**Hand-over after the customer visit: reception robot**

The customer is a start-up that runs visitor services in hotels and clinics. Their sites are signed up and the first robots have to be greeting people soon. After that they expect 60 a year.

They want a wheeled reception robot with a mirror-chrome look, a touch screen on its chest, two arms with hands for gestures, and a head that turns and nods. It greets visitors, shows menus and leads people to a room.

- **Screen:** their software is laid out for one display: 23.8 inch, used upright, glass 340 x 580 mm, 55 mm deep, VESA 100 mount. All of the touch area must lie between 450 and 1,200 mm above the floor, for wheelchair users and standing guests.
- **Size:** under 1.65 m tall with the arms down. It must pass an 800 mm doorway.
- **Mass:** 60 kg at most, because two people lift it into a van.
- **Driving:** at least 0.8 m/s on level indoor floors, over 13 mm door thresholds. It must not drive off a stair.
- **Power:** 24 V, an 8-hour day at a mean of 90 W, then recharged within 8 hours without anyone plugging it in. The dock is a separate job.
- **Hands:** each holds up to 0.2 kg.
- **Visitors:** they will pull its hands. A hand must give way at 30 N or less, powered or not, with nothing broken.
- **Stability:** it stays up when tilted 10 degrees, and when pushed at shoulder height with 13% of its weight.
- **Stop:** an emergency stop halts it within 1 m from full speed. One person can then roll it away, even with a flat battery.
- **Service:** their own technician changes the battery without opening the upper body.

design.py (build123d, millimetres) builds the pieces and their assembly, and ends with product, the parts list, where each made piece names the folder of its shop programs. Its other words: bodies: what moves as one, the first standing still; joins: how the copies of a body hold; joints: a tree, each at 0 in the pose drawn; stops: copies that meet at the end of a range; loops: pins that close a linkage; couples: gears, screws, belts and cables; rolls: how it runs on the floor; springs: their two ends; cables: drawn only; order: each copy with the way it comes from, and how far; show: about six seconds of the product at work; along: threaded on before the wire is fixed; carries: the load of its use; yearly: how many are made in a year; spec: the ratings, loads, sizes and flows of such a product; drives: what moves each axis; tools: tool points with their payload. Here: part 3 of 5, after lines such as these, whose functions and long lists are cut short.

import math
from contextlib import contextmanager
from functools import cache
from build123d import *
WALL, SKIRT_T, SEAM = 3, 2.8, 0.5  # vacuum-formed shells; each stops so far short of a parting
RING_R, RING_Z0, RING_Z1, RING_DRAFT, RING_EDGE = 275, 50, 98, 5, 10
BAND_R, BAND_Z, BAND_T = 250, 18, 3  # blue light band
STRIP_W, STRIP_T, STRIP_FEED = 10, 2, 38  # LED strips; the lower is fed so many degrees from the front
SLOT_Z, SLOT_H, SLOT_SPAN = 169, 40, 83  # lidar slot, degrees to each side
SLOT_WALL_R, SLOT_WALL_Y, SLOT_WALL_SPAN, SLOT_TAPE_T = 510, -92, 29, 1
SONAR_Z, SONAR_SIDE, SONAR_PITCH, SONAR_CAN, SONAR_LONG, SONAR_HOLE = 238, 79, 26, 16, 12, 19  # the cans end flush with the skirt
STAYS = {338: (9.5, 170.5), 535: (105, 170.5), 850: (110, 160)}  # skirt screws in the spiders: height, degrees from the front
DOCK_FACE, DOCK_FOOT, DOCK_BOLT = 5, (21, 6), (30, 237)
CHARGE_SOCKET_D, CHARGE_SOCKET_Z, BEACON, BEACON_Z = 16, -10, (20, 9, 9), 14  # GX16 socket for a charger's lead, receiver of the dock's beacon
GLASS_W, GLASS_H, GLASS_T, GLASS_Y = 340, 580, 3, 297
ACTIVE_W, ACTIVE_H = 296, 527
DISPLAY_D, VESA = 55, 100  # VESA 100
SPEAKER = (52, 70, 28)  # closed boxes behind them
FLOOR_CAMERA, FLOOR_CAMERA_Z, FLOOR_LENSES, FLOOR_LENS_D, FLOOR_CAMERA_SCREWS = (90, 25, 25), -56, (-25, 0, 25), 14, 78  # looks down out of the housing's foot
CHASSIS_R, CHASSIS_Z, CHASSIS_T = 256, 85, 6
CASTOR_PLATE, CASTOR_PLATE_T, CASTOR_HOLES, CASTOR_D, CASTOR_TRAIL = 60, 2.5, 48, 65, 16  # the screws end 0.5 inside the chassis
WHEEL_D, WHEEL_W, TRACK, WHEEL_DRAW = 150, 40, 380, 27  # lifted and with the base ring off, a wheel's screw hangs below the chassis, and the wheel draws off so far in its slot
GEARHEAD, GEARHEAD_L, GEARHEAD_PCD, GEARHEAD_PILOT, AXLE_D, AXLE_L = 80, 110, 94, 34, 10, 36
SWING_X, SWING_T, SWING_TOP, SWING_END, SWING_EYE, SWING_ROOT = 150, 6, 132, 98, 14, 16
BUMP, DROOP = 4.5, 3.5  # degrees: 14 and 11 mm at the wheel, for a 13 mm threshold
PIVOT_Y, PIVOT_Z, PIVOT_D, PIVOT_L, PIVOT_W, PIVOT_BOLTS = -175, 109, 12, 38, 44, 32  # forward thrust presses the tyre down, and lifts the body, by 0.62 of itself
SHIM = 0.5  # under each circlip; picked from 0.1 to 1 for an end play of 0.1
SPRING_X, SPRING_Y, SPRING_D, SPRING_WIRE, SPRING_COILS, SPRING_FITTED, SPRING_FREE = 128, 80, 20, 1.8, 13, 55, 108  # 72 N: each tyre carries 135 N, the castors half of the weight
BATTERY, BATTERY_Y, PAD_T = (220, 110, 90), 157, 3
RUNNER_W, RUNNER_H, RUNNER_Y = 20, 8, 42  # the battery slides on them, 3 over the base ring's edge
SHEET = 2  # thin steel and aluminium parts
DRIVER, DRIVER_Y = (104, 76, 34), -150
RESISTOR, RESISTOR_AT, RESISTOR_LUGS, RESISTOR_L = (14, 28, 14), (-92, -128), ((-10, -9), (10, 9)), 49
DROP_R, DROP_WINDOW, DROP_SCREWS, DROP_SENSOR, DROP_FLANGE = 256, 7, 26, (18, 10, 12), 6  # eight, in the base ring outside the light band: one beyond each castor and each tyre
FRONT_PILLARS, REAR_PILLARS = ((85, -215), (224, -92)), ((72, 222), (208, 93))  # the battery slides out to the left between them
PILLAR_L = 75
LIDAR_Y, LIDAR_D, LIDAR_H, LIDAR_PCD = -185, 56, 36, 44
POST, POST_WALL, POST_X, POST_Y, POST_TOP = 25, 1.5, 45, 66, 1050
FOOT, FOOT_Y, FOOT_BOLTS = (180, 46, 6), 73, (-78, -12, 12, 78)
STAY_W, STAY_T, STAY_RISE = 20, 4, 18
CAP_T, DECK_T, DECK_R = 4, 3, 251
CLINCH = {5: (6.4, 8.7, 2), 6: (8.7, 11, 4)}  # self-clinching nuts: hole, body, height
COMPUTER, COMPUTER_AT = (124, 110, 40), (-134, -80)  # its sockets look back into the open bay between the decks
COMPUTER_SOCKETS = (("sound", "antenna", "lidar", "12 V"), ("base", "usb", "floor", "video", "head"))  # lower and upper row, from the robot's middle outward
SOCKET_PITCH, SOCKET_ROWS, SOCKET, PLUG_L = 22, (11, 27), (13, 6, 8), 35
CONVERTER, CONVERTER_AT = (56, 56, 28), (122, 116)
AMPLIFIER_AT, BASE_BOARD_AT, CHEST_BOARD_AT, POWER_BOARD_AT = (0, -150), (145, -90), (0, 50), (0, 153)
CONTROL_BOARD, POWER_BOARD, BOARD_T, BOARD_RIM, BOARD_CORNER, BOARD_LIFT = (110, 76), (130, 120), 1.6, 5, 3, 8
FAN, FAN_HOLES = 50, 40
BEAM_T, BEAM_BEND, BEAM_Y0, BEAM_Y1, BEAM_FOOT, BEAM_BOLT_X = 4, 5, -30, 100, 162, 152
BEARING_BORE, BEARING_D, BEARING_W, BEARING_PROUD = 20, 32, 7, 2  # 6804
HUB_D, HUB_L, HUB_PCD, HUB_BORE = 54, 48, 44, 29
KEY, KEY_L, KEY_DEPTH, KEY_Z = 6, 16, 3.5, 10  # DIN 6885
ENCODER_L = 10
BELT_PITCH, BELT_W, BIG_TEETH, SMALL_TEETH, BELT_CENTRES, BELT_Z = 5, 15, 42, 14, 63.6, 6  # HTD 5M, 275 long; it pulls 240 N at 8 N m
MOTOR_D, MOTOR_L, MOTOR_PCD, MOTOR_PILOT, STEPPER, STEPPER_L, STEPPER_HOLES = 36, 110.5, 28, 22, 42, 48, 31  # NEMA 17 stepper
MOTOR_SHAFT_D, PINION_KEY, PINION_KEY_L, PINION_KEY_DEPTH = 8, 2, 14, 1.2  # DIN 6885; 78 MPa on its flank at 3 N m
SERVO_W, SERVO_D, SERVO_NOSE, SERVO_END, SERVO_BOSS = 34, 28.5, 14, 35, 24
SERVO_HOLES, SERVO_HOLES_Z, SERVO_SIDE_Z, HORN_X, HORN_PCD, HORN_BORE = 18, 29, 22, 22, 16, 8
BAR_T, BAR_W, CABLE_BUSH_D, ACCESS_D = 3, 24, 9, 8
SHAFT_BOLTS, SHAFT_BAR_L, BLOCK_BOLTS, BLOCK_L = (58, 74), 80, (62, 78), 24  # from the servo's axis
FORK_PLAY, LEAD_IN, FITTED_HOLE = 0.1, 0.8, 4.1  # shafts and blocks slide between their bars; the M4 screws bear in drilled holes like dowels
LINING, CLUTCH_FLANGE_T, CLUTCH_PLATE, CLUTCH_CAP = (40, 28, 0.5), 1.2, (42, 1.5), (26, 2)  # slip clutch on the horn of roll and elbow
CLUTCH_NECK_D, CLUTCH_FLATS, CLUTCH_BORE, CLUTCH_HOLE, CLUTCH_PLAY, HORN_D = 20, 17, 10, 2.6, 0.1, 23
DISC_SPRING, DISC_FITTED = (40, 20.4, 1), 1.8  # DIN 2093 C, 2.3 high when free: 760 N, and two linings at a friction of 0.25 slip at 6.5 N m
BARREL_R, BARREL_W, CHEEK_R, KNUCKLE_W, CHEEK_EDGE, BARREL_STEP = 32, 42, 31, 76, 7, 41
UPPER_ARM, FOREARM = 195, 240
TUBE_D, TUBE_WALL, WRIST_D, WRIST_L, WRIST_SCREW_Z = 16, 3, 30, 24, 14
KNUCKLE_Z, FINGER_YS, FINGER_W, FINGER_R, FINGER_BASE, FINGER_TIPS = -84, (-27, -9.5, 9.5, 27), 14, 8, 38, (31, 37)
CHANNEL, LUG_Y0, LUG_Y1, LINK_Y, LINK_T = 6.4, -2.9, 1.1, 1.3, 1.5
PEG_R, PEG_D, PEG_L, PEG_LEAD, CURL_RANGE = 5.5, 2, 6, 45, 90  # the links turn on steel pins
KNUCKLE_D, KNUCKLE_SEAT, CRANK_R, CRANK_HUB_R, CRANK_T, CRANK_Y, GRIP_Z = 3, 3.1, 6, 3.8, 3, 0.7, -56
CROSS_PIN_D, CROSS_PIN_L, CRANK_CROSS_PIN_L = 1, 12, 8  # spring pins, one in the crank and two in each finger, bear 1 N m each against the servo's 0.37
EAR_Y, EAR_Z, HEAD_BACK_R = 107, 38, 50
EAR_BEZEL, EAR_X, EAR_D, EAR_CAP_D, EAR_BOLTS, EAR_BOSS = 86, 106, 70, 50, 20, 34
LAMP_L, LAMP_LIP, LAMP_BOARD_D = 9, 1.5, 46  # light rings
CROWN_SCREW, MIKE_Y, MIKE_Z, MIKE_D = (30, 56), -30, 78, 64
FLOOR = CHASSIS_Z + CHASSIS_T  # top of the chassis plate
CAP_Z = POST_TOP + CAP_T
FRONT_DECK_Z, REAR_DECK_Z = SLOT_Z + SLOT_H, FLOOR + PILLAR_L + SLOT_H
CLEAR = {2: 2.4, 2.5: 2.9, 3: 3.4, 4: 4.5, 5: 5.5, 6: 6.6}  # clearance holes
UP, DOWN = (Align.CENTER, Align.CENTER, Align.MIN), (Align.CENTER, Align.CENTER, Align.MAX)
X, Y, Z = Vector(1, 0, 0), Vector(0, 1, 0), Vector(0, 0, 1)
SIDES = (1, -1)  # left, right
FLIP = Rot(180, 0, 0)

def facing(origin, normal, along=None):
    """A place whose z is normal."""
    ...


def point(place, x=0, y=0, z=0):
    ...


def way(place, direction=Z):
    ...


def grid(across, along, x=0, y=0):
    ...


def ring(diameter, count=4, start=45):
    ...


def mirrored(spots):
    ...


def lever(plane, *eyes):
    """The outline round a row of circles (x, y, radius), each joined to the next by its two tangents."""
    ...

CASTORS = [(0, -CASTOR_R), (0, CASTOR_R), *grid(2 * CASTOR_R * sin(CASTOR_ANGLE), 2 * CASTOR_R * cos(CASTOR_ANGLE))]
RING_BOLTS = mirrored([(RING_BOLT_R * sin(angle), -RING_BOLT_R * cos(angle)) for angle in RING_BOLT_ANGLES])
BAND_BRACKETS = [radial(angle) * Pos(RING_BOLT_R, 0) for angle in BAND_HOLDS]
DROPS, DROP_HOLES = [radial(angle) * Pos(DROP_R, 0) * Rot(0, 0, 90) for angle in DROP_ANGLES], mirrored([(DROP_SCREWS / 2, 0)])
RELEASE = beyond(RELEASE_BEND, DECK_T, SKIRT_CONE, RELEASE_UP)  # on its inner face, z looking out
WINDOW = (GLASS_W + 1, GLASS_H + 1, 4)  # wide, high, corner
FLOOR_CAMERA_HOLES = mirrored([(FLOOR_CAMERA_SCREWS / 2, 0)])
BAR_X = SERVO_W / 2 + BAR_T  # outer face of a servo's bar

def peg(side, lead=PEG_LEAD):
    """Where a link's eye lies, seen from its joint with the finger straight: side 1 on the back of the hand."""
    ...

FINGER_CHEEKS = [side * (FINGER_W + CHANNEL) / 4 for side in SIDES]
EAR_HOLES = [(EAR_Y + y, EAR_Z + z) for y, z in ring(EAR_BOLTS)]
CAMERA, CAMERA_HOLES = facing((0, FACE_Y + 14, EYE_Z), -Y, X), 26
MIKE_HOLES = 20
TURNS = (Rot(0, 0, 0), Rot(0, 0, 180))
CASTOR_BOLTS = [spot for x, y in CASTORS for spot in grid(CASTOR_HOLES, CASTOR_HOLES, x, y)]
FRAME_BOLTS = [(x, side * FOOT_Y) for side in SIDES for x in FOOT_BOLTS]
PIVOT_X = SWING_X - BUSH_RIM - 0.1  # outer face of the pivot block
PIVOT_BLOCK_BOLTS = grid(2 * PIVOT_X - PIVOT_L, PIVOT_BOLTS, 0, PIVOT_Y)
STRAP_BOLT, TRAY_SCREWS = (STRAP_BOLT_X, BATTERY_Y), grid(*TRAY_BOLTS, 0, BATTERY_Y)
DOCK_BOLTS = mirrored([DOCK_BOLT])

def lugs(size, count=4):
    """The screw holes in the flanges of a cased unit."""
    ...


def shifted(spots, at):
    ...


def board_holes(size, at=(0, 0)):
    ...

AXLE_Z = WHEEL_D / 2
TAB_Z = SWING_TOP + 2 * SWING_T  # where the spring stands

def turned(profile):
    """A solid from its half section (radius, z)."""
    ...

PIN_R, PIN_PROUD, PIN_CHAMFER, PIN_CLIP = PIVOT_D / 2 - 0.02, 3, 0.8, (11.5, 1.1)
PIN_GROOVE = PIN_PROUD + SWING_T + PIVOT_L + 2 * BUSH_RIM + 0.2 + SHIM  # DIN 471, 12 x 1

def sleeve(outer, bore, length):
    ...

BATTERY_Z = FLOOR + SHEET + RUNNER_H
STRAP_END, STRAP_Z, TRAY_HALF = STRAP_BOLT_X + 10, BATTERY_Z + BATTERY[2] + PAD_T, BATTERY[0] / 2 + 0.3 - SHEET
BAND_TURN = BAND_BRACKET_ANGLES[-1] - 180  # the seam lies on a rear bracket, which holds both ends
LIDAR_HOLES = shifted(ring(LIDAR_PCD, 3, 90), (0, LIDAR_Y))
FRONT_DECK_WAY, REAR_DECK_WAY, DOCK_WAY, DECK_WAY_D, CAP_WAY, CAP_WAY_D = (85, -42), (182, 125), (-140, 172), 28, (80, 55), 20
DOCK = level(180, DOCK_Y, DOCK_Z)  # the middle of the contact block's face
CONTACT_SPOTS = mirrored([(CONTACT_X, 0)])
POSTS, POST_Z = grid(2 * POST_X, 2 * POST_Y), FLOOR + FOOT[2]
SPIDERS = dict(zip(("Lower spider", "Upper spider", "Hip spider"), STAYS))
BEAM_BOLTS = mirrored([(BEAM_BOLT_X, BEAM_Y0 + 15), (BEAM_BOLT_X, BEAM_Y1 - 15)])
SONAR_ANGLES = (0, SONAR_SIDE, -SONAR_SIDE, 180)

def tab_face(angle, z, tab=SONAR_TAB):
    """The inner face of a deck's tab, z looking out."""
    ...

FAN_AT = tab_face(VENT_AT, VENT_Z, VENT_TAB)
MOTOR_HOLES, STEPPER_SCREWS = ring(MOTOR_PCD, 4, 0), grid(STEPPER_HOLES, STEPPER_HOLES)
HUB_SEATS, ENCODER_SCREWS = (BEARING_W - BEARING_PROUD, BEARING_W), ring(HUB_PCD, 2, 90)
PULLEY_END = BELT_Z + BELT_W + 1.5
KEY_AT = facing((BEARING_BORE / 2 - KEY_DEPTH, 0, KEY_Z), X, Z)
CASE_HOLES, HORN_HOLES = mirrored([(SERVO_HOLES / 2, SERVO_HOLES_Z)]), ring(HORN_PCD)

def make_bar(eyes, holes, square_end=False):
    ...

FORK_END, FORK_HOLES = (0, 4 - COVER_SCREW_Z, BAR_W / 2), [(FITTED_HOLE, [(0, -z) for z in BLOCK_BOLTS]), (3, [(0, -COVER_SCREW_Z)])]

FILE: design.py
def make_clutch_bar():
    """The driven side of a fork. Its eye is lined on both faces, and slips on the hub when the arm is tugged."""
    return make_bar(((0, 0, CLUTCH_PLATE[0] / 2), (0, -BARREL_R, BAR_W / 2), FORK_END), [(LINING[1], [(0, 0)]), *FORK_HOLES])


# The clutch's heights, from the horn's face
PLATE_Z = BAR_T + LINING[2]
CLUTCH_FOOT, CLUTCH_STEP, CLUTCH_TOP = -LINING[2] - CLUTCH_FLANGE_T, PLATE_Z - 0.3, PLATE_Z + CLUTCH_PLATE[1] + DISC_FITTED
CLUTCH_SEAT_R, CLUTCH_SPIGOT_R, CLUTCH_NECK_R = (HORN_D + CLUTCH_PLAY) / 2, LINING[1] / 2 - CLUTCH_PLAY, (CLUTCH_NECK_D - CLUTCH_PLAY) / 2
CLUTCH_PROFILE = [(CLUTCH_NECK_R, CLUTCH_TOP), (CLUTCH_NECK_R, CLUTCH_STEP), (CLUTCH_SPIGOT_R, CLUTCH_STEP), (CLUTCH_SPIGOT_R, -LINING[2]), (LINING[0] / 2, -LINING[2]), (LINING[0] / 2, CLUTCH_FOOT)]


def make_clutch_hub():
    """Sits over the horn; the two flats of its neck turn the pressure plate, and the cap seats on its end, which sets the spring."""
    with BuildPart() as piece:
        add(turned([(0, CLUTCH_TOP), *CLUTCH_PROFILE, (CLUTCH_SEAT_R, CLUTCH_FOOT), (CLUTCH_SEAT_R, 0), (0, 0)]))
        Hole(CLUTCH_BORE / 2)
        with Locations(*[turn * Pos((CLUTCH_FLATS - CLUTCH_PLAY) / 2, 0, CLUTCH_STEP) for turn in TURNS]):
            Box(CLUTCH_NECK_D, CLUTCH_NECK_D, CLUTCH_TOP, align=(Align.MIN, Align.CENTER, Align.MIN), mode=Mode.SUBTRACT)
        with Locations(*HORN_HOLES):
            Hole(CLUTCH_HOLE / 2)
    return piece.part


def make_pressure_plate():
    with BuildSketch() as neck:
        Circle(CLUTCH_NECK_D / 2 + CLUTCH_PLAY)
        Rectangle(CLUTCH_FLATS + CLUTCH_PLAY, 2 * CLUTCH_NECK_D, mode=Mode.INTERSECT)
    with BuildPart() as piece:
        Cylinder(CLUTCH_PLATE[0] / 2, CLUTCH_PLATE[1], align=UP)
        extrude(neck.sketch, CLUTCH_PLATE[1], mode=Mode.SUBTRACT)
    return piece.part


def make_clutch_cap():
    with BuildPart() as piece:
        Cylinder(CLUTCH_CAP[0] / 2, CLUTCH_CAP[1], align=UP)
        with Locations(*HORN_HOLES):
            Hole(CLEAR[2.5] / 2)
    return piece.part


def make_head_bar():
    holes = [(CLEAR[2.5], HORN_HOLES), (3, EAR_HOLES)]
    return make_bar(((0, 0, BAR_W / 2), (EAR_Y, EAR_Z, EAR_BOSS / 2)), holes)


BLOCK_Z, BLOCK_CORNER, TUBE_SEAT = -sum(BLOCK_BOLTS) / 2, 4, TUBE_D + 0.1

def make_arm_block():
    """Joins a fork's two bars to the upper arm's bars, or to the forearm's tube."""
    with BuildPart() as piece:
        with BuildSketch():
            RectangleRounded(2 * HORN_X - FORK_PLAY, SERVO_W - FORK_PLAY, BLOCK_CORNER)
            Circle(TUBE_SEAT / 2, mode=Mode.SUBTRACT)
        extrude(amount=BLOCK_L / 2, both=True)
        chamfer(piece.edges().filter_by(GeomType.CIRCLE).filter_by(lambda e: e.radius > BLOCK_CORNER + 1), 0.5)
        chamfer([edge for end in piece.faces().filter_by(Axis.Z) for edge in end.outer_wire().edges()], LEAD_IN)
        with Locations(*[facing((0, 0, -z - BLOCK_Z), normal) for z in BLOCK_BOLTS for normal in (X, Y)]):
            Cylinder(2, 3 * HORN_X, mode=Mode.SUBTRACT)
    return piece.part


TUBE_L = FOREARM - 2 + BLOCK_Z + BLOCK_L / 2


def make_forearm_tube():
    with BuildPart() as piece:
        add(sleeve(TUBE_D, TUBE_D - 2 * TUBE_WALL, TUBE_L))
        with Locations(facing((0, 0, WRIST_SCREW_Z - 2), X)):
            Cylinder(1.5, 2 * TUBE_D, mode=Mode.SUBTRACT)
    return piece.part


def make_link(length, hole):
    with BuildPart() as piece:
        with BuildSketch():
            Rectangle(length, 2.4, align=(Align.MIN, Align.CENTER))
            with Locations((0, 0), (length, 0)):
                Circle(2.5)
                Circle(hole / 2, mode=Mode.SUBTRACT)
        extrude(amount=LINK_T)
    return piece.part


LINK_L = (peg(1) - Z * FINGER_BASE - peg(-1)).length
CRANK_PIN = peg(1) * (CRANK_R / PEG_R)


def make_finger_link():
    """Crosses inside the finger, so that the tip curls with it."""
    return make_link(LINK_L, PEG_D + 0.2)


def make_push_link():
    return make_link(GRIP_Z - KNUCKLE_Z, 2.2)


def make_finger_crank(pinned=True):
    with BuildPart() as piece:
        extrude(lever(Plane.XZ, (0, 0, CRANK_HUB_R), (CRANK_PIN.X, CRANK_PIN.Z, 2.8)), CRANK_T)
        with Locations(facing((0, 0, 0), Y)):
            Hole(KNUCKLE_SEAT / 2)
        with Locations(facing(CRANK_PIN, Y)):
            Hole(1)
        if pinned:
            with Locations(facing((0, -CRANK_T / 2, 0), X)):
                Hole(CROSS_PIN_D / 2)
    return piece.part


KNUCKLE_L, KNUCKLE_CHAMFER = 2 * FINGER_YS[-1] + FINGER_W, 0.3
CROSS_PIN_YS = [CRANK_Y - CRANK_T / 2, *[y + cheek for y in FINGER_YS for cheek in FINGER_CHEEKS]]


def make_knuckle_shaft():
    """Crank and fingers are cross-pinned to it, which clocks them; with the pins driven out it draws, and a finger can be changed."""
    with BuildPart() as piece:
        Cylinder(KNUCKLE_D / 2, KNUCKLE_L)
        chamfer(piece.edges().filter_by(GeomType.CIRCLE), KNUCKLE_CHAMFER)
        with Locations(*[facing((0, 0, y), X) for y in CROSS_PIN_YS]):
            Hole(CROSS_PIN_D / 2)
    return piece.part


# ---------------------------------------------------------------- Circuit boards

POWER_PLUGS = {"battery": (-25, 17), "dock": (53, 17), "charger": (53, 32), "stop": (9, -14), "key": (52, -14), "enable": (-18, 54), "bus": (2, 54), "beacon": (20, 54),
               "12 V": (46, -52), "chest": (22, -52), "base": (34, -52), "wheels": (-12, -52), "arms": (-38, -52)}
CONTROL_PLUGS = {"24 V": (-39.5, -31), "standby": (-27.5, -31), "motor 2": (-11, -32), "motor 1": (11, -32), "usb": (30, -32), "sensor 1": (38, 32), "sensor 3": (20, 32), "bus 3": (0, 32),
                 "stepper": (-20, 32), "sensor 2": (-38, 32), "bus 1": (49, 14), "sensor 4": (49, -10), "bus 2": (-49, 14), "sensor 5": (-49, -10)}
LAMP_PLUG = (8, 0)


def make_board(size):
    with BuildPart() as piece:
        with BuildSketch():
            RectangleRounded(*size, BOARD_CORNER)
            with Locations(*board_holes(size)):
                Circle(1.6, mode=Mode.SUBTRACT)
        extrude(amount=BOARD_T)
    return piece.part


def make_power_board():
    return make_board(POWER_BOARD)


def make_control_board():
    return make_board(CONTROL_BOARD)


def make_lamp_board():
    return sleeve(LAMP_BOARD_D, 3.2, BOARD_T)


# ---------------------------------------------------------------- Bought parts

SOCKET_HEADS = {3: 5.5, 4: 7, 5: 8.5, 6: 10}  # ISO 4762
BUTTON_HEADS = {2.5: (4.7, 1.4), 3: (5.7, 1.65), 4: (7.6, 2.2), 5: (9.5, 2.75), 6: (10.5, 3.3)}  # ISO 7380
TAPPING_HEADS = {2.2: (4.2, 1.8), 2.9: (5.5, 2.4), 3.5: (6.6, 2.9)}


def make_screw(d, length, head, high, domed=True):
    with BuildPart() as piece:
        Cylinder(head / 2, high, align=UP)
        fillet(piece.edges().sort_by(Axis.Z)[-1], high * (0.8 if domed else 0.1))
        Cylinder(d / 2, length, align=DOWN)
        with BuildSketch(Plane.XY.offset(high)):
            RegularPolygon(d * (0.3 if domed else 0.4), 6, major_radius=False)
        extrude(amount=-0.55 * high, mode=Mode.SUBTRACT)
    return piece.part


def button_screw(d, length):
    return make_screw(d, length, *BUTTON_HEADS[d])


def socket_screw(d, length):
    return make_screw(d, length, SOCKET_HEADS[d], d, False)


def flanged_screw(d, length):
    """ISO 7380-2"""
    with BuildPart() as piece:
        add(button_screw(d, length))
        Cylinder(2.35 * d / 2, 0.2 * d, align=UP)
    return piece.part


def sunk_screw(d, length):
    """ISO 10642; its head's top is at z = 0."""
    head = 2.24 * d / 2
    with BuildPart() as piece:
        add(turned([(0, 0), (head, 0), (d / 2, d / 2 - head), (d / 2, -length), (0, -length)]))
        with BuildSketch():
            RegularPolygon(0.3 * d, 6, major_radius=False)
        extrude(amount=-0.4 * d, mode=Mode.SUBTRACT)
    return piece.part


def tapping_screw(d, length):
    return make_screw(d, length, *TAPPING_HEADS[d])


def make_rod(d, length, align=UP):
    with BuildPart() as piece:
        Cylinder(d / 2, length, align=align)
    return piece.part


def make_nut(d, flats, high):
    with BuildPart() as piece:
        with BuildSketch():
            RegularPolygon(flats / 2, 6, major_radius=False)
            Circle(d / 2, mode=Mode.SUBTRACT)
        extrude(amount=high)
    return piece.part


def make_lock_nut():
    with BuildPart() as piece:
        add(make_nut(6, 10, 5.2))
        add(sleeve(9, 6, 7))
    return piece.part


STUD = 6  # of a standoff


def make_standoff(d, length):
    with BuildPart() as piece:
        with BuildSketch():
            RegularPolygon(SOCKET_HEADS[d] / 2, 6, major_radius=False)
        extrude(amount=length)
        Cylinder(d / 2, STUD + d - 3, align=DOWN)
        with Locations((0, 0, length)):
            Hole(d / 2, min(length - 2, 10))
    return piece.part


def make_circlip(groove, outer, thick):
    with BuildPart() as piece:
        with BuildSketch():
            Circle(outer / 2)
            with Locations((outer / 2 - 0.5, 3), (outer / 2 - 0.5, -3)):  # lugs for the pliers
                Circle(1.9)
                Circle(0.8, mode=Mode.SUBTRACT)
            Circle(groove / 2, mode=Mode.SUBTRACT)
            Rectangle(outer, 2.6, align=(Align.MIN, Align.CENTER), mode=Mode.SUBTRACT)
        extrude(amount=thick)
    return piece.part


def make_bush(bore, outer, long, flange, rim):
    """The flange stands on z = 0, the body goes so long below it."""
    return turned([(bore / 2, -long), (outer / 2, -long), (outer / 2, 0), (flange / 2, 0), (flange / 2, rim), (bore / 2, rim)])


def make_clinch_nut(d):
    hole, body, high = CLINCH[d]
    return make_bush(d, hole, 0.9, body, high)


def make_grommet(hole, panel):
    bore, seat, rim = hole / 2 - 3, hole / 2, hole / 2 + 1.5
    return turned([(bore, -2), (rim, -2), (rim, 0), (seat, 0), (seat, panel), (rim, panel), (rim, panel + 2), (bore, panel + 2)])


def make_key(size, length):
    with BuildPart() as piece:
        with BuildSketch():
            SlotOverall(length, size)
        extrude(amount=size)
    return piece.part


def make_castor_plate():
    with BuildPart() as piece:
        with BuildSketch():
            RectangleRounded(CASTOR_PLATE, CASTOR_PLATE, 5)
            with Locations(*grid(CASTOR_HOLES, CASTOR_HOLES)):
                Circle(3.1, mode=Mode.SUBTRACT)
        extrude(amount=-CASTOR_PLATE_T)
        Cylinder(17, 6, align=DOWN)  # upper race and king pin
        Cylinder(4, 12.2, align=DOWN)
        with Locations((0, 0, -12.2)):
            Cylinder(6, 1.8, align=DOWN)
    return piece.part


CASTOR_AXLE = (-CASTOR_TRAIL, 0, CASTOR_D / 2 - CHASSIS_Z)


def make_castor_fork():
    with BuildPart() as piece:
        extrude(lever(Plane.XZ, (0, -14, 19), (*CASTOR_AXLE[::2], 8)), 14.5, both=True)
        split(bisect_by=Plane.XY.offset(-10), keep=Keep.BOTTOM)
        with Locations((0, 0, -12)):
            Box(100, 25, 100, align=DOWN, mode=Mode.SUBTRACT)
        with Locations((0, 0, -10)):
            Cylinder(20, 3.95, align=UP)
        Hole(4.1)
        with Locations(facing(CASTOR_AXLE, Y)):
            Cylinder(3, 36)
    return piece.part


def make_castor_wheel():
    with BuildPart() as piece:
        with Locations(facing(CASTOR_AXLE, Y)):
            Cylinder(CASTOR_D / 2, 20)
        fillet(piece.edges().filter_by(GeomType.CIRCLE), 3)
        with Locations(facing(CASTOR_AXLE, Y)):
            Cylinder(7, 24.6)
            Hole(3.1)
    return piece.part


WHEEL_KEY, WHEEL_KEY_L, WHEEL_KEY_AT = 3, 20, facing((AXLE_D / 2 - 1.8, 0, 23), X, Z)  # DIN 6885
WHEEL_Z, HUB_START = TRACK / 2 - SWING_X, 10  # from the gearhead's face


def make_wheel_motor():
    with BuildPart() as piece:
        with BuildSketch():
            RectangleRounded(GEARHEAD, GEARHEAD, 6)
        extrude(amount=-GEARHEAD_L)
        with Locations((0, 0, -46)):  # joint of gearhead and motor
            Box(2 * GEARHEAD, 2 * GEARHEAD, 2, mode=Mode.SUBTRACT)
            Cylinder(GEARHEAD / 2 - 2, 2)
        Cylinder(GEARHEAD_PILOT / 2, 3, align=UP)
        with Locations((0, 0, 3)):
            Hole(AXLE_D / 2 + 1.05, 23)
        with Locations(*ring(GEARHEAD_PCD)):
            Hole(2.5, 12)
    return piece.part


def make_wheel_motor_shaft():
    with BuildPart() as piece:
        Cylinder(AXLE_D / 2, AXLE_L, align=UP)
        with Locations((0, 0, HUB_START)):
            Cylinder(AXLE_D / 2 + 1, HUB_START + 19.9, align=DOWN)
        with Locations(WHEEL_KEY_AT):
            add(make_key(WHEEL_KEY, WHEEL_KEY_L), mode=Mode.SUBTRACT)
        with Locations((0, 0, AXLE_L)):
            Hole(2, 12)
    return piece.part


def make_wheel_rim():
    rim, inner, outer, end = WHEEL_D / 2 - 14, WHEEL_Z - WHEEL_W / 2, WHEEL_Z + WHEEL_W / 2, AXLE_L + 0.5
    with BuildPart() as piece:
        add(turned([(AXLE_D / 2 + 0.01, HUB_START), (14, HUB_START), (14, end - 6), (rim - 5, end - 6), (rim - 5, inner), (rim, inner), (rim, outer), (rim - 5, outer), (rim - 5, end), (AXLE_D / 2 + 0.01, end)]))
        with Locations(WHEEL_KEY_AT):
            Box(2 * AXLE_L, WHEEL_KEY, WHEEL_KEY + 0.2, align=UP, mode=Mode.SUBTRACT)
        with Locations(*ring(rim + 10, 5)):
            Hole(11)
    return piece.part


def make_tyre():
    with BuildPart() as piece:
        with Locations((0, 0, WHEEL_Z)):
            Cylinder(WHEEL_D / 2, WHEEL_W)
        fillet(piece.edges().filter_by(GeomType.CIRCLE), 7)
        Hole(WHEEL_D / 2 - 14)
    return piece.part


def make_battery():
    with BuildPart() as piece:
        Box(*BATTERY, align=UP)
        fillet(piece.edges(), 4)
    return piece.part


def finned_case(size, count, screw):
    wide, deep, high = size
    with BuildPart() as case:
        Box(wide + 20, deep, 2, align=UP)
        Box(*size, align=UP)
        with Locations((0, 0, high)):
            with GridLocations(wide / 6, 0, 5, 1):
                Box(wide / 14, deep, 8, mode=Mode.SUBTRACT)
        with Locations(*lugs(size, count)):
            Hole(CLEAR[screw] / 2)
    return case.part


def make_cased_unit(size, count, screw):
    """A finned electronic unit on a flange, with a row of terminals on its back."""
    wide, deep, high = size
    with BuildPart() as piece:
        add(finned_case(size, count, screw))
        with Locations((0, deep / 2, high / 2 - 2)):
            Box(wide - 12, 8, 12)
    return piece.part


COMPUTER_PORTS = {name: facing(((2 - k) * SOCKET_PITCH, COMPUTER[1] / 2, z), Y, X) for row, z in zip(COMPUTER_SOCKETS, SOCKET_ROWS) for k, name in enumerate(row)}


def make_computer():
    with BuildPart() as piece:
        add(finned_case(COMPUTER, 4, 3))
        with Locations(*COMPUTER_PORTS.values()):
            Box(*SOCKET, align=DOWN, mode=Mode.SUBTRACT)
    return piece.part


def make_brake_resistor():
    with BuildPart() as piece:
        Box(*RESISTOR, align=UP)
        chamfer(piece.edges().filter_by(Axis.Y).group_by(Axis.Z)[-1], 3)
        with Locations(*RESISTOR_LUGS):
            Box(8, 8, 2, align=UP)
            Hole(CLEAR[3] / 2)
        with Locations(facing((0, 0, RESISTOR[2] / 2), Y)):
            Cylinder(1, RESISTOR_L)
    return piece.part


TOGGLE_D, TOGGLE_BUSH, TOGGLE_CASE, TOGGLE_PIVOT, TOGGLE_LEVER, TOGGLE_TILT = 12, 12, (29, 19, 20), 8, 21, 13
TOGGLE_TABS, TOGGLE_TAB = grid(9.5, 10.5), (0.8, 6.3, 8)


def make_toggle_switch():
    """Its case seats behind the panel at z = 0; the lever swings along x."""
    with BuildPart() as piece:
        Box(*TOGGLE_CASE, align=DOWN)
        Cylinder(TOGGLE_D / 2, TOGGLE_BUSH, align=UP)
        with Locations((0, 0, TOGGLE_BUSH)):
            Hole(4.4, 9)
        with Locations(*[(x, y, -TOGGLE_CASE[2]) for x, y in TOGGLE_TABS]):
            Box(*TOGGLE_TAB, align=DOWN)
    return piece.part


def make_toggle_lever():
    with BuildPart() as piece:
        Cone(2, 3, TOGGLE_LEVER, align=UP)
        fillet(piece.edges().filter_by(GeomType.CIRCLE).sort_by(Axis.Z)[-1], 2)
        Sphere(4.3)
    return piece.part


def make_drop_sensor():
    """Looks down through the ring's floor; it has two sockets on top, for the chain."""
    with BuildPart() as piece:
        with BuildSketch():
            SlotOverall(DROP_SCREWS + DROP_SENSOR[1], DROP_SENSOR[1])
        extrude(amount=DROP_FLANGE)
        Box(*DROP_SENSOR, align=UP)
        Cylinder(DROP_WINDOW / 2 - 0.5, WALL, align=DOWN)
        with Locations(*DROP_HOLES):
            Hole(1.5)
    return piece.part


def make_lidar():
    with BuildPart() as piece:
        Cylinder(LIDAR_D / 2 - 4, LIDAR_H, align=UP)
        fillet(piece.edges().sort_by(Axis.Z)[-1], 4)
        Cylinder(LIDAR_D / 2, 16, align=UP)
        with Locations(*ring(LIDAR_PCD, 3, 90)):
            Cylinder(1.5, 7, align=UP, mode=Mode.SUBTRACT)
    return piece.part


SONAR_PLUG = (0, 0, -7)


def make_sonar():
    with BuildPart() as piece:
        Box(45, 20, BOARD_T, align=DOWN)
        Box(12, 6, -SONAR_PLUG[2], align=DOWN)
        with Locations(*mirrored([(SONAR_PITCH / 2, 0)])):
            Cylinder(SONAR_CAN / 2, SONAR_LONG, align=UP)
            with Locations((0, 0, SONAR_LONG)):
                Hole(SONAR_CAN / 2 - 1.5, 1)
    return piece.part


def make_block(size, corner=2):
    """A plain unit that stands on z = 0."""
    with BuildPart() as piece:
        with BuildSketch():
            RectangleRounded(*size[:2], corner)
        extrude(amount=size[2])
    return piece.part


def make_speaker():
    """Its rim is sealed to the wall; the cone lies behind the grille."""
    with BuildPart() as piece:
        add(make_block(SPEAKER, 4))
        with BuildSketch():
            RectangleRounded(SPEAKER[0] - 8, SPEAKER[1] - 16, 6)
        extrude(amount=4, mode=Mode.SUBTRACT)
    return piece.part


def make_floor_camera():
    with BuildPart() as piece:
        add(make_block(FLOOR_CAMERA, 6))
        with Locations(*[(x, 0) for x in FLOOR_LENSES]):
            Cylinder(FLOOR_LENS_D / 2 - 1, WALL, align=DOWN)
        with Locations(*FLOOR_CAMERA_HOLES):
            Cylinder(1.5, 7, align=UP, mode=Mode.SUBTRACT)
    return piece.part


CHARGE_SOCKET_L = 14


def make_charge_socket():
    barrel = CHARGE_SOCKET_D / 2
    return turned([(0, -CHARGE_SOCKET_L), (barrel, -CHARGE_SOCKET_L), (barrel, 0), (barrel + 1.5, 0), (barrel + 1.5, 2), (barrel - 2, 2), (barrel - 2, -8), (0, -8)])


def make_fan():
    with BuildPart() as piece:
        with BuildSketch():
            RectangleRounded(FAN, FAN, 4)
            with Locations(*grid(FAN_HOLES, FAN_HOLES)):
                Circle(2.15, mode=Mode.SUBTRACT)
            Circle(FAN / 2 - 2, mode=Mode.SUBTRACT)
            Circle(12)
            with PolarLocations(FAN / 2 - 7, 7):
                Rectangle(13, 3)
        extrude(amount=-10)
    return piece.part


DISPLAY_PLUG = (0, 110, 10 - DISPLAY_D)


def make_display_case():
    with BuildPart() as piece:
        with BuildSketch():
            RectangleRounded(GLASS_W, GLASS_H, WINDOW[2])
            Rectangle(ACTIVE_W, ACTIVE_H, mode=Mode.SUBTRACT)
        extrude(amount=-GLASS_T)
        with Locations((0, 0, -GLASS_T)):
            Box(GLASS_W - 12, GLASS_H - 12, 32, align=DOWN)
            Box(170, 2 * DISPLAY_PLUG[1], DISPLAY_D - GLASS_T, align=DOWN)
        with Locations(*[(x, y, -DISPLAY_D) for x, y in grid(VESA, VESA)]):
            Cylinder(2, 9, align=UP, mode=Mode.SUBTRACT)
    return piece.part


def make_display_panel():
    with BuildPart() as piece:
        Box(ACTIVE_W, ACTIVE_H, GLASS_T, align=DOWN)
    return piece.part


SWITCH_D, SWITCH_BARREL, SWITCH_COUPLING, STOP_TRAVEL = 22, 13, 6, 5
SWITCH_DEPTHS = {"Stop": 47, "Key": 45}


def make_switch_body(collar):
    bore, barrel = 9.1, SWITCH_D / 2
    return turned([(0, -SWITCH_BARREL), (barrel, -SWITCH_BARREL), (barrel, 0), (15, 0), (15, collar - 1.5), (13.5, collar), (bore, collar), (bore, -1), (0, -1)])


def make_switch_contacts(blocks, deep):
    """Latches onto the barrel from behind the panel."""
    with BuildPart() as piece:
        with Locations((0, 0, -SWITCH_BARREL)):
            Box(30, 30, SWITCH_COUPLING, align=DOWN)
            Box(10 * blocks, 38, deep - SWITCH_BARREL, align=DOWN)
    return piece.part


def make_stop_mushroom():
    with BuildPart() as piece:
        with Locations((0, 0, 20)):
            Cylinder(20, 19, align=UP)
        fillet(piece.edges().sort_by(Axis.Z)[-1], 9)
        with Locations((0, 0, STOP_TRAVEL - 1)):
            Cylinder(9, 17, align=UP)
    return piece.part


def make_switch_key():
    with BuildPart() as piece:
        with Locations((0, 0, -0.9)):
            Cylinder(9, 11, align=UP)
        extrude(lever(Plane.XZ, (0, 10, 4), (0, 31, 11)), 1, both=True)
    return piece.part


TERMINAL_T, TERMINAL_END, THIN_NUT = 0.8, (-13, 0, 9), 3


def make_ring_terminal():
    with BuildPart() as piece:
        extrude(lever(Plane.XY, (0, 0, 6), (TERMINAL_END[0], 0, 3)), TERMINAL_T)
        with Locations(TERMINAL_END[:2]):
            Cylinder(2.5, TERMINAL_END[2], align=UP)
        Hole(3.2)
    return piece.part


def make_encoder_reader():
    with BuildPart() as piece:
        Cylinder(HUB_D / 2, 4, align=DOWN)
        with Locations((23, 0)):
            Box(7, 12, 9, align=DOWN)
        Hole(14)
        with Locations(*ENCODER_SCREWS):
            Hole(CLEAR[3] / 2)
    return piece.part


def make_encoder_ring():
    bore = BEARING_BORE / 2 + 0.02
    return turned([(bore, 0), (11.8, 0), (11.8, -5), (18, -5), (18, -8), (11.8, -8), (11.8, -ENCODER_L), (bore, -ENCODER_L)])


def pulley_radius(teeth):
    return teeth * BELT_PITCH / (2 * math.pi) - 0.57


PULLEY_START = BELT_Z - 1.5
STOP_SCREW_AT, STOP_THREAD = Pos(-HUB_PCD / 2, 0, PULLEY_START) * FLIP, 14
STOP_SWING = 90 - 2 * math.degrees(math.asin(SOCKET_HEADS[4] / HUB_PCD))  # to each side, until two heads meet


def make_pulley(teeth, bore, flanged):
    radius = pulley_radius(teeth)
    with BuildPart() as piece:
        with BuildSketch(Plane.XY.offset(PULLEY_START)):
            Circle(radius)
            with PolarLocations(radius - 0.5, teeth):
                Circle(1.55, mode=Mode.SUBTRACT)
        extrude(amount=PULLEY_END - PULLEY_START)
        if flanged:
            with Locations((0, 0, PULLEY_START + 0.5), (0, 0, PULLEY_END - 0.5)):
                Cylinder(radius + 2.5, 1)
        Hole(bore / 2)
    return piece.part


def make_big_pulley():
    """Without flanges, so that the belt slides on from the end; the pinion's flanges guide it."""
    with BuildPart() as piece:
        add(make_pulley(BIG_TEETH, BEARING_BORE, False))
        with Locations(STOP_SCREW_AT):
            Hole(2, STOP_THREAD)
        with Locations((0, 0, -1)):
            add(sleeve(30, BEARING_BORE, BELT_Z))
        with Locations((0, 0, BEARING_PROUD - BEAM_T)):  # nose that bears on the inner ring
            add(sleeve(23.6, BEARING_BORE, 2))
        with Locations(KEY_AT):
            Box(4 * KEY_L, KEY, KEY + 0.3, align=UP, mode=Mode.SUBTRACT)
    return piece.part


PINION_ROOT, PINION_SCREW_Z = 8.5, BELT_Z + BELT_W / 2  # the set screw lies sunk in a tooth gap
PINION_KEY_AT = facing((PINION_KEY_DEPTH - MOTOR_SHAFT_D / 2, 0, 12), -X, Z)


def make_pinion(bore, keyed=False):
    with BuildPart() as piece:
        add(make_pulley(SMALL_TEETH, bore, True))
        if keyed:
            with Locations(PINION_KEY_AT):
                Box(4 * PINION_KEY_L, PINION_KEY, PINION_KEY + 0.2, align=UP, mode=Mode.SUBTRACT)
        with Locations(facing((0, 0, PINION_SCREW_Z), X)):
            Cylinder(1.5, 2 * PINION_ROOT, align=UP, mode=Mode.SUBTRACT)
    return piece.part


def make_belt():
    big, small = pulley_radius(BIG_TEETH), pulley_radius(SMALL_TEETH)
    with BuildPart() as piece:
        for more, mode in ((1.5, Mode.ADD), (0, Mode.SUBTRACT)):
            extrude(lever(Plane.XY.offset(BELT_Z), (0, 0, big + more), (BELT_CENTRES, 0, small + more)), BELT_W, mode=mode)
    return piece.part


def make_gear_motor():
    with BuildPart() as piece:
        Cylinder(MOTOR_D / 2, 39.5, align=DOWN)
        Cylinder(MOTOR_D / 2 - 0.1, MOTOR_L, align=DOWN)
        Cylinder(MOTOR_PILOT / 2, 2.5, align=UP)
        Cylinder(4.05, 24, mode=Mode.SUBTRACT)
        with Locations(*MOTOR_HOLES):
            Hole(1.5, 7)
    return piece.part


def make_stepper():
    with BuildPart() as piece:
        Box(STEPPER, STEPPER, STEPPER_L, align=DOWN)
        chamfer(piece.edges().filter_by(Axis.Z), 4)
        Cylinder(MOTOR_PILOT / 2, 2, align=UP)
        Cylinder(2.55, 24, mode=Mode.SUBTRACT)
        with Locations(*STEPPER_SCREWS):
            Hole(1.5, 4.5)
    return piece.part


def make_motor_shaft(d, flat, length):
    with BuildPart() as piece:
        with Locations((0, 0, -11.9)):
            Cylinder(d / 2, length + 11.9, align=UP)
        with Locations((flat - d / 2, 0, 3)):
            Box(d, d, length, align=(Align.MIN, Align.CENTER, Align.MIN), mode=Mode.SUBTRACT)
    return piece.part


def make_gear_motor_shaft():
    with BuildPart() as piece:
        add(make_motor_shaft(MOTOR_SHAFT_D, MOTOR_SHAFT_D - 0.5, 20))
        with Locations(PINION_KEY_AT):
            add(make_key(PINION_KEY, PINION_KEY_L), mode=Mode.SUBTRACT)
    return piece.part


ON_SIDES = [turn * facing((0, 0, 0), X, Y) for turn in TURNS]  # the two sides of a knuckle: z along its axis, y along the link


def make_servo_case(deep, nose):
    with BuildPart() as piece:
        with Locations((0, 0, -nose)):
            Box(SERVO_W, deep, nose + SERVO_END, align=UP)
        fillet(piece.edges().filter_by(Axis.X).group_by(Axis.Z)[0], 9)
        with Locations(ON_SIDES[0]):
            Cylinder(SERVO_BOSS / 2, 2 * BAR_X - 0.2)
            Hole(10.6)
        with Locations(*[side * Pos(x, y, SERVO_W / 2) for side in ON_SIDES for x, y in CASE_HOLES]):
            Cylinder(1.25, 7, align=DOWN, mode=Mode.SUBTRACT)
        with Locations(*[facing((0, side * deep / 2, SERVO_SIDE_Z), Y * side) for side in SIDES]):
            Cylinder(1.5, 6, align=DOWN, mode=Mode.SUBTRACT)
    return piece.part


IDLER_SIDE, HORN_SIDE = ON_SIDES


def make_servo_output(*sides):
    """Horn, idler or both."""
    with BuildPart() as piece:
        with Locations(*sides):
            Cylinder(10.5, HORN_X, align=UP)
            with Locations((0, 0, HORN_X)):
                Cylinder(HORN_D / 2, HORN_X - BAR_X, align=DOWN)
                with Locations(*HORN_HOLES):
                    Cylinder(1.25, 7, align=DOWN, mode=Mode.SUBTRACT)
    return piece.part


def make_servo_idler():
    """Turns freely; the onward lead leaves through it."""
    with BuildPart() as piece:
        add(make_servo_output(IDLER_SIDE))
        with Locations(IDLER_SIDE * Pos(0, 0, HORN_X)):
            Hole(HORN_BORE / 2, 12)
    return piece.part


def make_disc_spring():
    """As fitted."""
    outer, bore, thick = DISC_SPRING
    return turned([(outer / 2, 0), (outer / 2, thick), (bore / 2, DISC_FITTED), (bore / 2, DISC_FITTED - thick)])


def make_finger_servo():
    with BuildPart() as piece:
        with Locations((-5.3, 0, 0)):
            Box(32.3, 12.2, 2.5, align=UP)
            with Locations((0, 0, 6.8)):
                Box(22.8, 12.2, 22.7, align=DOWN)
        Cylinder(5.8, 10.8, align=UP)
        with Locations((0, 0, 10.8)):
            Hole(2.45, 6)
    return piece.part


def make_finger_horn():
    with BuildPart() as piece:
        extrude(lever(Plane.XY.offset(12.3), (0, 0, 3.4), (CRANK_R, 0, 2.2)), 1.5)
        with Locations((0, 0, 4.9)):
            Cylinder(2.4, 8, align=UP)
        with Locations((CRANK_R, 0, 13)):
            Cylinder(1, 2.8, align=UP)
    return piece.part


def make_spring_pin(length):
    """ISO 8752, as it sits in its hole."""
    with BuildPart() as piece:
        with BuildSketch():
            Circle(CROSS_PIN_D / 2)
            Circle(0.3 * CROSS_PIN_D, mode=Mode.SUBTRACT)
        extrude(amount=length / 2, both=True)
    return piece.part


def make_camera():
    with BuildPart() as piece:
        Box(32, 32, BOARD_T, align=DOWN)
        Box(14, 8, 7, align=DOWN)
        Cylinder(7, 8, align=UP)
        Cylinder(4, 13.6, align=UP)
        with Locations(*mirrored([(CAMERA_HOLES / 2, 0)])):
            Hole(CLEAR[2] / 2)
    return piece.part


def make_microphones():
    with BuildPart() as piece:
        Cylinder(MIKE_D / 2, BOARD_T, align=DOWN)
        Box(12, 8, 6, align=DOWN)
        with Locations(*ring(MIKE_D - 10, 6, 30)):
            Cylinder(3, 5, align=UP)
        with Locations(*mirrored([(MIKE_HOLES, 0)])):
            Hole(CLEAR[2] / 2)
    return piece.part


# ---------------------------------------------------------------- Where each copy lies, on which body, and in which order it goes in

PLACES, BODIES, JOINS, ORDER = {}, {"base": []}, [], []
JOINTS, DRIVES, COUPLES, LOOPS, STOPS, SPRINGS, ROLLERS, TOOLS = [], [], [], [], [], [], [], []
benches = [ORDER]


def xyz(vector):
    return [round(v, 9) for v in vector]


def lay(name, body, place):
    PLACES.setdefault(name, []).append(place)
    copy = f"{name}-{len(PLACES[name])}"
    BODIES.setdefault(body, []).append(copy)
    return copy


def step(copies, toward, travel):
    """toward: the way they come from, a list of moves, or a word for how they are laid in place."""
    if isinstance(toward, str):
        benches[-1].append({"put": copies, "in_place": toward})
    elif not benches[-1]:
        benches[-1].append({"put": copies})
    elif isinstance(toward, list):
        benches[-1].append({"put": copies, "path": [xyz(move) for move in toward]})
    else:
        benches[-1].append({"put": copies, "from": xyz(toward), "travel": travel})


def put(name, body, *places, toward=None, travel=50):
    """Copies of one piece; each comes along its own z unless toward says otherwise."""
    copies, ways = [lay(name, body, place) for place in places], {}
    for copy, place in zip(copies, places):
        own = way(place) if toward is None else toward
        ways.setdefault(str(xyz(own)) if isinstance(own, Vector) else "", (own, []))[1].append(copy)
    for own, batch in ways.values():
        step(batch, own, travel)
    return copies if len(copies) > 1 else copies[0]


def unit(*parts, toward=None, travel=50):
    """The parts (name, body, place) of one bought unit, which go in together."""
    copies = [lay(*part) for part in parts]
    step(copies, way(parts[0][2]) if toward is None else toward, travel)
    return copies


def screw(size, body, *places):
    return put(f"Screw {size}", body, *places, travel=float(size.split("x")[1]) + 4)


@contextmanager
def aside(name, toward, travel=100):
    benches.append([])
    yield
    steps = benches.pop()
    benches[-1].append({"group": name, "steps": steps})
    step([f"@{name}"], toward, travel)


def join(how, first, *others):
    JOINS.extend([first, other, how] for other in others)


def clinch(d, sheet, *places):
    join("press", sheet, *put(f"Clinch nut M{d}", "base", *places, travel=6))


def hinge(name, on, moves, place, axis=Z, span=None, **more):
    JOINTS.append({"name": name, "type": "hinge", "on": on, "moves": moves, "at": xyz(place.position), "axis": xyz(way(place, axis)), **({"range": list(span)} if span else {}), **more})


def over(spots, z, turn=Pos()):
    return [Pos(x, y, z) * turn for x, y in spots]


def fit_castors():
    for number, (x, y) in enumerate(CASTORS, 1):
        at, fork, wheel = Pos(x, y, CHASSIS_Z) * Rot(0, 0, -90), f"castor fork {number}", f"castor wheel {number}"
        *_, tread = unit(("Castor plate", "base", at), ("Castor fork", fork, at), ("Castor wheel", wheel, at), toward=-Z)
        hinge(f"castor swivel {number}", "base", fork, at)
        hinge(wheel, fork, wheel, at * Pos(*CASTOR_AXLE), Y)
        ROLLERS.append([wheel, tread])
    screw("M6x8", "base", *over(CASTOR_BOLTS, CHASSIS_Z - CASTOR_PLATE_T, FLIP))


def fit_wheel(side, hand):
    swing, wheel, out = f"{hand} swing arm", f"{hand} wheel", X * side
    axle, block = facing((side * SWING_X, 0, AXLE_Z), out, Z), facing((side * PIVOT_X, PIVOT_Y, PIVOT_Z), -out, Y * -side)
    pivot = facing((side * (SWING_X + SWING_T + PIN_PROUD), PIVOT_Y, PIVOT_Z), -out, Z)
    with aside(f"{hand} wheel drive", Z, 160):
        arm = put(f"{hand.title()} swing arm", swing, Pos(side * SWING_X, 0, AXLE_Z))
        pin = put("Pivot pin", swing, pivot, travel=15)
        join("weld", arm, pin)  # fillet on the outer face
        motor = unit(("Wheel motor", swing, axle), ("Wheel motor shaft", wheel, axle), toward=-out)
        screw("M5x16", swing, *[axle * spot for spot in over(ring(GEARHEAD_PCD), SWING_T)])
        put("Wheel key", wheel, axle * WHEEL_KEY_AT, travel=8)
        _, tyre = unit(("Wheel rim", wheel, axle), ("Tyre", wheel, axle))
        put("Wheel washer", wheel, axle * Pos(0, 0, AXLE_L + 0.5), travel=30)
        screw("M4x10", wheel, axle * Pos(0, 0, AXLE_L + 1.5))
        with aside(f"{hand} pivot", -out, 60):
            seat = put("Pivot block", "base", block)
            join("press", seat, *put("Pivot bush", "base", block * FLIP, block * Pos(0, 0, PIVOT_L), travel=15))
        put("Pivot shim", swing, pivot * Pos(0, 0, PIN_GROOVE - SHIM), travel=10)
        join("snap", put("Pivot circlip", swing, pivot * Pos(0, 0, PIN_GROOVE + 0.05), travel=10), pin)
    screw("M6x16", "base", *over([(x, y) for x, y in PIVOT_BLOCK_BOLTS if x * side > 0], CHASSIS_Z, FLIP))
    spot = Pos(side * SPRING_X, SPRING_Y)
    spring = put("Wheel spring", "base", spot * Pos(0, 0, TAB_Z))
    guide = put("Spring guide", "base", spot * Pos(0, 0, FLOOR), travel=120)
    screw("M6x16", "base", spot * Pos(0, 0, CHASSIS_Z) * FLIP)
    hinge(f"{hand} suspension", "base", swing, Pos(side * SWING_X, PIVOT_Y, PIVOT_Z), X, (-DROOP, BUMP))
    STOPS.append({"joint": f"{hand} suspension", "at": -DROOP, "between": [arm, "Chassis plate-1"]})
    STOPS.append({"joint": f"{hand} suspension", "at": BUMP, "between": [arm, guide]})
    SPRINGS.append({"copy": spring, "from": [swing, xyz(point(spot, z=TAB_Z))], "to": ["base", xyz(point(spot, z=TAB_Z + SPRING_FITTED))]})
    hinge(wheel, swing, wheel, Pos(axle.position), X)
    DRIVES.append({"joint": wheel, "by": motor, "rated": 4, "peak": 8, "speed": 720})  # 0.191 N m x 25 x 0.85; 120 rpm is 0.94 m/s
    ROLLERS.append([wheel, tyre])

def fit_cased(name, size, count, d, at):
    put(name, "base", at)
    screw({3: "M3x6", 4: "M4x8"}[d], "base", *[at * spot for spot in over(lugs(size, count), 2)])


def fit_board(name, size, at):
    """at: on the deck, under the board's middle."""
    put("Board standoff", "base", *[at * spot for spot in over(board_holes(size), 0)], travel=12)
    put(name, "base", at * Pos(0, 0, BOARD_LIFT), travel=20)
    screw("M3x6", "base", *[at * spot for spot in over(board_holes(size), BOARD_LIFT + BOARD_T)])


def fit_sonar(holder, place):
    join("glue", put("Sonar", "base", place, toward=-way(place), travel=16), holder)


def fit_frame():
    with aside("frame", Z, 150):  # MIG welded in a jig, then powder coated
        feet = put("Frame foot", "base", *[turn * Pos(0, FOOT_Y, FLOOR) for turn in TURNS])
        posts = put("Post", "base", *over(POSTS, POST_Z))
        JOINS.extend([post, feet[y < 0], "weld"] for post, (_, y) in zip(posts, POSTS))
        for name, z in (*[(name, z - STAY_RISE) for name, z in SPIDERS.items()], ("Cap plate", POST_TOP)):
            join("weld", put(name, "base", Pos(0, 0, z), travel=POST_TOP - z + 10), *posts)
        clinch(6, "Cap plate-1", *over(BEAM_BOLTS, POST_TOP, FLIP))
    screw("M6x12", "base", *over(FRAME_BOLTS, CHASSIS_Z, FLIP))
    join("glue", put("Loom comb", "base", Pos(0, 0, max(STAYS) - STAY_RISE + STAY_T), toward=[Z * 40, X * 200]), "Hip spider-1")
    join("glue", "Cap plate-1", *put("Large cable bush", "base", *over(mirrored([CAP_WAY]), CAP_Z), travel=10))


POWER_AT, BASE_CONTROL_AT = Pos(*POWER_BOARD_AT, REAR_DECK_Z + DECK_T), Pos(*BASE_BOARD_AT, FRONT_DECK_Z + DECK_T) * Rot(0, 0, 90)
CHEST_CONTROL_AT, DRIVER_AT = Pos(*CHEST_BOARD_AT, CAP_Z), Pos(0, DRIVER_Y, FLOOR)
SLOT_CENTRE = Pos(0, SLOT_WALL_Y + SLOT_WALL_R, SLOT_Z)
ANTENNA_AT = SLOT_CENTRE * Pos(0, 0, 20)
RELEASE_LEVER = RELEASE * Pos(0, 0, TOGGLE_PIVOT) * Rot(0, -TOGGLE_TILT, 0)  # down: braked, and free to drive


CONTACTS = [DOCK * Pos(*spot) for spot in CONTACT_SPOTS]
TERMINALS = [contact * Pos(0, 0, -DOCK_FACE - THIN_NUT) * FLIP * Rot(0, 0, 90) for contact in CONTACTS]
CHARGE_SOCKET_AT, BEACON_AT = DOCK * Pos(0, CHARGE_SOCKET_Z), DOCK * Pos(0, BEACON_Z) * FLIP


def fit_contact_block():
    """Each terminal is clamped between two nuts, so that no plastic carries the contact pressure."""
    with aside("contacts", Z):
        block = put("Contact block", "base", DOCK)
        put("Charging contact", "base", *CONTACTS, travel=25)
        for name, z in (("Thin nut", -THIN_NUT), ("Ring terminal", 0), ("Contact nut", TERMINAL_T)):
            put(name, "base", *[terminal * Pos(0, 0, z) for terminal in TERMINALS], travel=30)
        put("Charge socket", "base", CHARGE_SOCKET_AT, travel=20)
        put("Socket nut", "base", CHARGE_SOCKET_AT * Pos(0, 0, -DOCK_FACE) * FLIP, travel=30)
        join("glue", put("Beacon receiver", "base", BEACON_AT, travel=30), block)
    screw("M4x12", "base", *over(DOCK_BOLTS, FLOOR + DOCK_FOOT[1]))


def fit_base():
    put("Chassis plate", "base", Pos(0, 0, CHASSIS_Z))
    fit_castors()
    fit_wheel(1, "left")
    fit_wheel(-1, "right")
    tray = put("Battery tray", "base", Pos(0, BATTERY_Y, FLOOR))
    screw("M4x8", "base", *over(TRAY_SCREWS, FLOOR + SHEET))
    join("glue", tray, *put("Battery runner", "base", *[Pos(0, BATTERY_Y + side * RUNNER_Y, FLOOR + SHEET) for side in SIDES]))  # transfer tape
    fit_cased("Wheel driver", DRIVER, 4, 4, DRIVER_AT)
    put("Brake resistor", "base", Pos(*RESISTOR_AT, FLOOR))
    screw("M3x6", "base", *over(shifted(RESISTOR_LUGS, RESISTOR_AT), FLOOR + 2))
    fit_contact_block()
    fit_frame()
    with aside("ring", -Z, 120):
        put("Base ring", "base", Pos())
        band = put("Light band", "base", Pos(0, 0, BAND_Z) * Rot(0, 0, BAND_TURN), toward=-Z)
        for bracket in BAND_BRACKETS:
            put("Band bracket", "base", bracket * Pos(0, 0, RING_Z0), toward=way(bracket, -X), travel=20)
            screw("2.9x13", "base", bracket * Pos(0, 0, RING_Z0 + WALL))
        join("glue", band, put("Floor light strip", "base", Pos(0, 0, RING_Z0 - STRIP_W) * Rot(0, 0, BAND_TURN), toward=-Z))
        put("Drop sensor", "base", *[drop * Pos(0, 0, RING_Z0 + WALL) for drop in DROPS])
        screw("M3x8", "base", *[drop * spot for drop in DROPS for spot in over(DROP_HOLES, RING_Z0, FLIP)])
        put("Ring spacer", "base", *over(RING_BOLTS, RING_Z0 + WALL))
    screw("M4x40", "base", *over(RING_BOLTS, RING_Z0, FLIP))
    put("Long pillar", "base", *over(mirrored(FRONT_PILLARS + REAR_PILLARS), FLOOR), travel=12)
    with aside("slot", -Y, 260):
        floor = put("Slot floor", "base", Pos(0, 0, SLOT_Z - DECK_T))
        tape = put("Slot wall tape", "base", SLOT_CENTRE)
        wall = put("Slot wall", "base", SLOT_CENTRE * Pos(0, 0, SLOT_TAPE_T))
        join("glue", tape, floor, wall)  # elastic foam tape lets the acrylic grow on the aluminium
        join("glue", wall, put("Slot light strip", "base", SLOT_CENTRE * Pos(0, 0, 2), toward=-Y, travel=20))
        join("glue", wall, put("Antenna", "base", ANTENNA_AT, toward=Y, travel=20))  # looks out through the slot, since the plating screens it
        put("Lidar", "base", Pos(0, LIDAR_Y, SLOT_Z))
        screw("M3x8", "base", *over(LIDAR_HOLES, SLOT_Z - DECK_T, FLIP))
    put("Short pillar", "base", *over(mirrored(FRONT_PILLARS), SLOT_Z), *over(mirrored(REAR_PILLARS), FLOOR + PILLAR_L), travel=12)
    with aside("front deck", [Z * 8, Y * -260]):
        deck = put("Front deck", "base", Pos(0, 0, FRONT_DECK_Z))
        put("Grommet", "base", Pos(*FRONT_DECK_WAY, FRONT_DECK_Z), travel=8)
        for angle in SONAR_ANGLES[:3]:
            fit_sonar(deck, tab_face(angle, SONAR_Z))
        fit_cased("Computer", COMPUTER, 4, 3, Pos(*COMPUTER_AT, FRONT_DECK_Z + DECK_T))
        fit_cased("Amplifier", CONVERTER, 2, 3, Pos(*AMPLIFIER_AT, FRONT_DECK_Z + DECK_T))
        fit_board("Control board", CONTROL_BOARD, BASE_CONTROL_AT)
    screw("M4x8", "base", *over(mirrored(FRONT_PILLARS), FRONT_DECK_Z + DECK_T))
    with aside("rear deck", [Z * 8, Y * 200]):
        fit_sonar(put("Rear deck", "base", Pos(0, 0, REAR_DECK_Z)), tab_face(180, SONAR_Z))
        put("Grommet", "base", *over((REAR_DECK_WAY, DOCK_WAY), REAR_DECK_Z), travel=8)
        put("Fan", "base", FAN_AT, toward=-way(FAN_AT))
        screw("M3x14", "base", *[FAN_AT * spot for spot in over(grid(FAN_HOLES, FAN_HOLES), -10, FLIP)])
        fit_cased("Converter", CONVERTER, 2, 3, Pos(*CONVERTER_AT, REAR_DECK_Z + DECK_T) * TURNS[1])
        off_toggle = [way(RELEASE) * TOGGLE_BUSH, way(RELEASE_LEVER) * TOGGLE_LEVER]  # along the bush, then along the lever
        toggle = unit(("Release switch", "base", RELEASE), ("Release lever", "release lever", RELEASE_LEVER), toward=[-move for move in off_toggle])
        put("Release nut", "base", RELEASE * Pos(0, 0, DECK_T), toward=off_toggle)
        fit_board("Power board", POWER_BOARD, POWER_AT)
    screw("M4x8", "base", *over(mirrored(REAR_PILLARS), REAR_DECK_Z + DECK_T))
    hinge("brake release", "base", "release lever", RELEASE_LEVER, Y, (0, 2 * TOGGLE_TILT), holds_by=toggle)


def fit_battery():
    """Slides in from the left, over the base ring and under the rear deck, with only the left skirt off."""
    put("Battery", "base", Pos(0, BATTERY_Y, BATTERY_Z), toward=X, travel=400)
    strap = Pos(0, BATTERY_Y, STRAP_Z)
    with aside("strap", [X * 10, Z * 6, X * 400]):
        join("glue", put("Battery strap", "base", strap), put("Battery pad", "base", strap * FLIP, travel=110))
    screw("M4x10", "base", Pos(*STRAP_BOLT, FLOOR + 2 * SHEET))
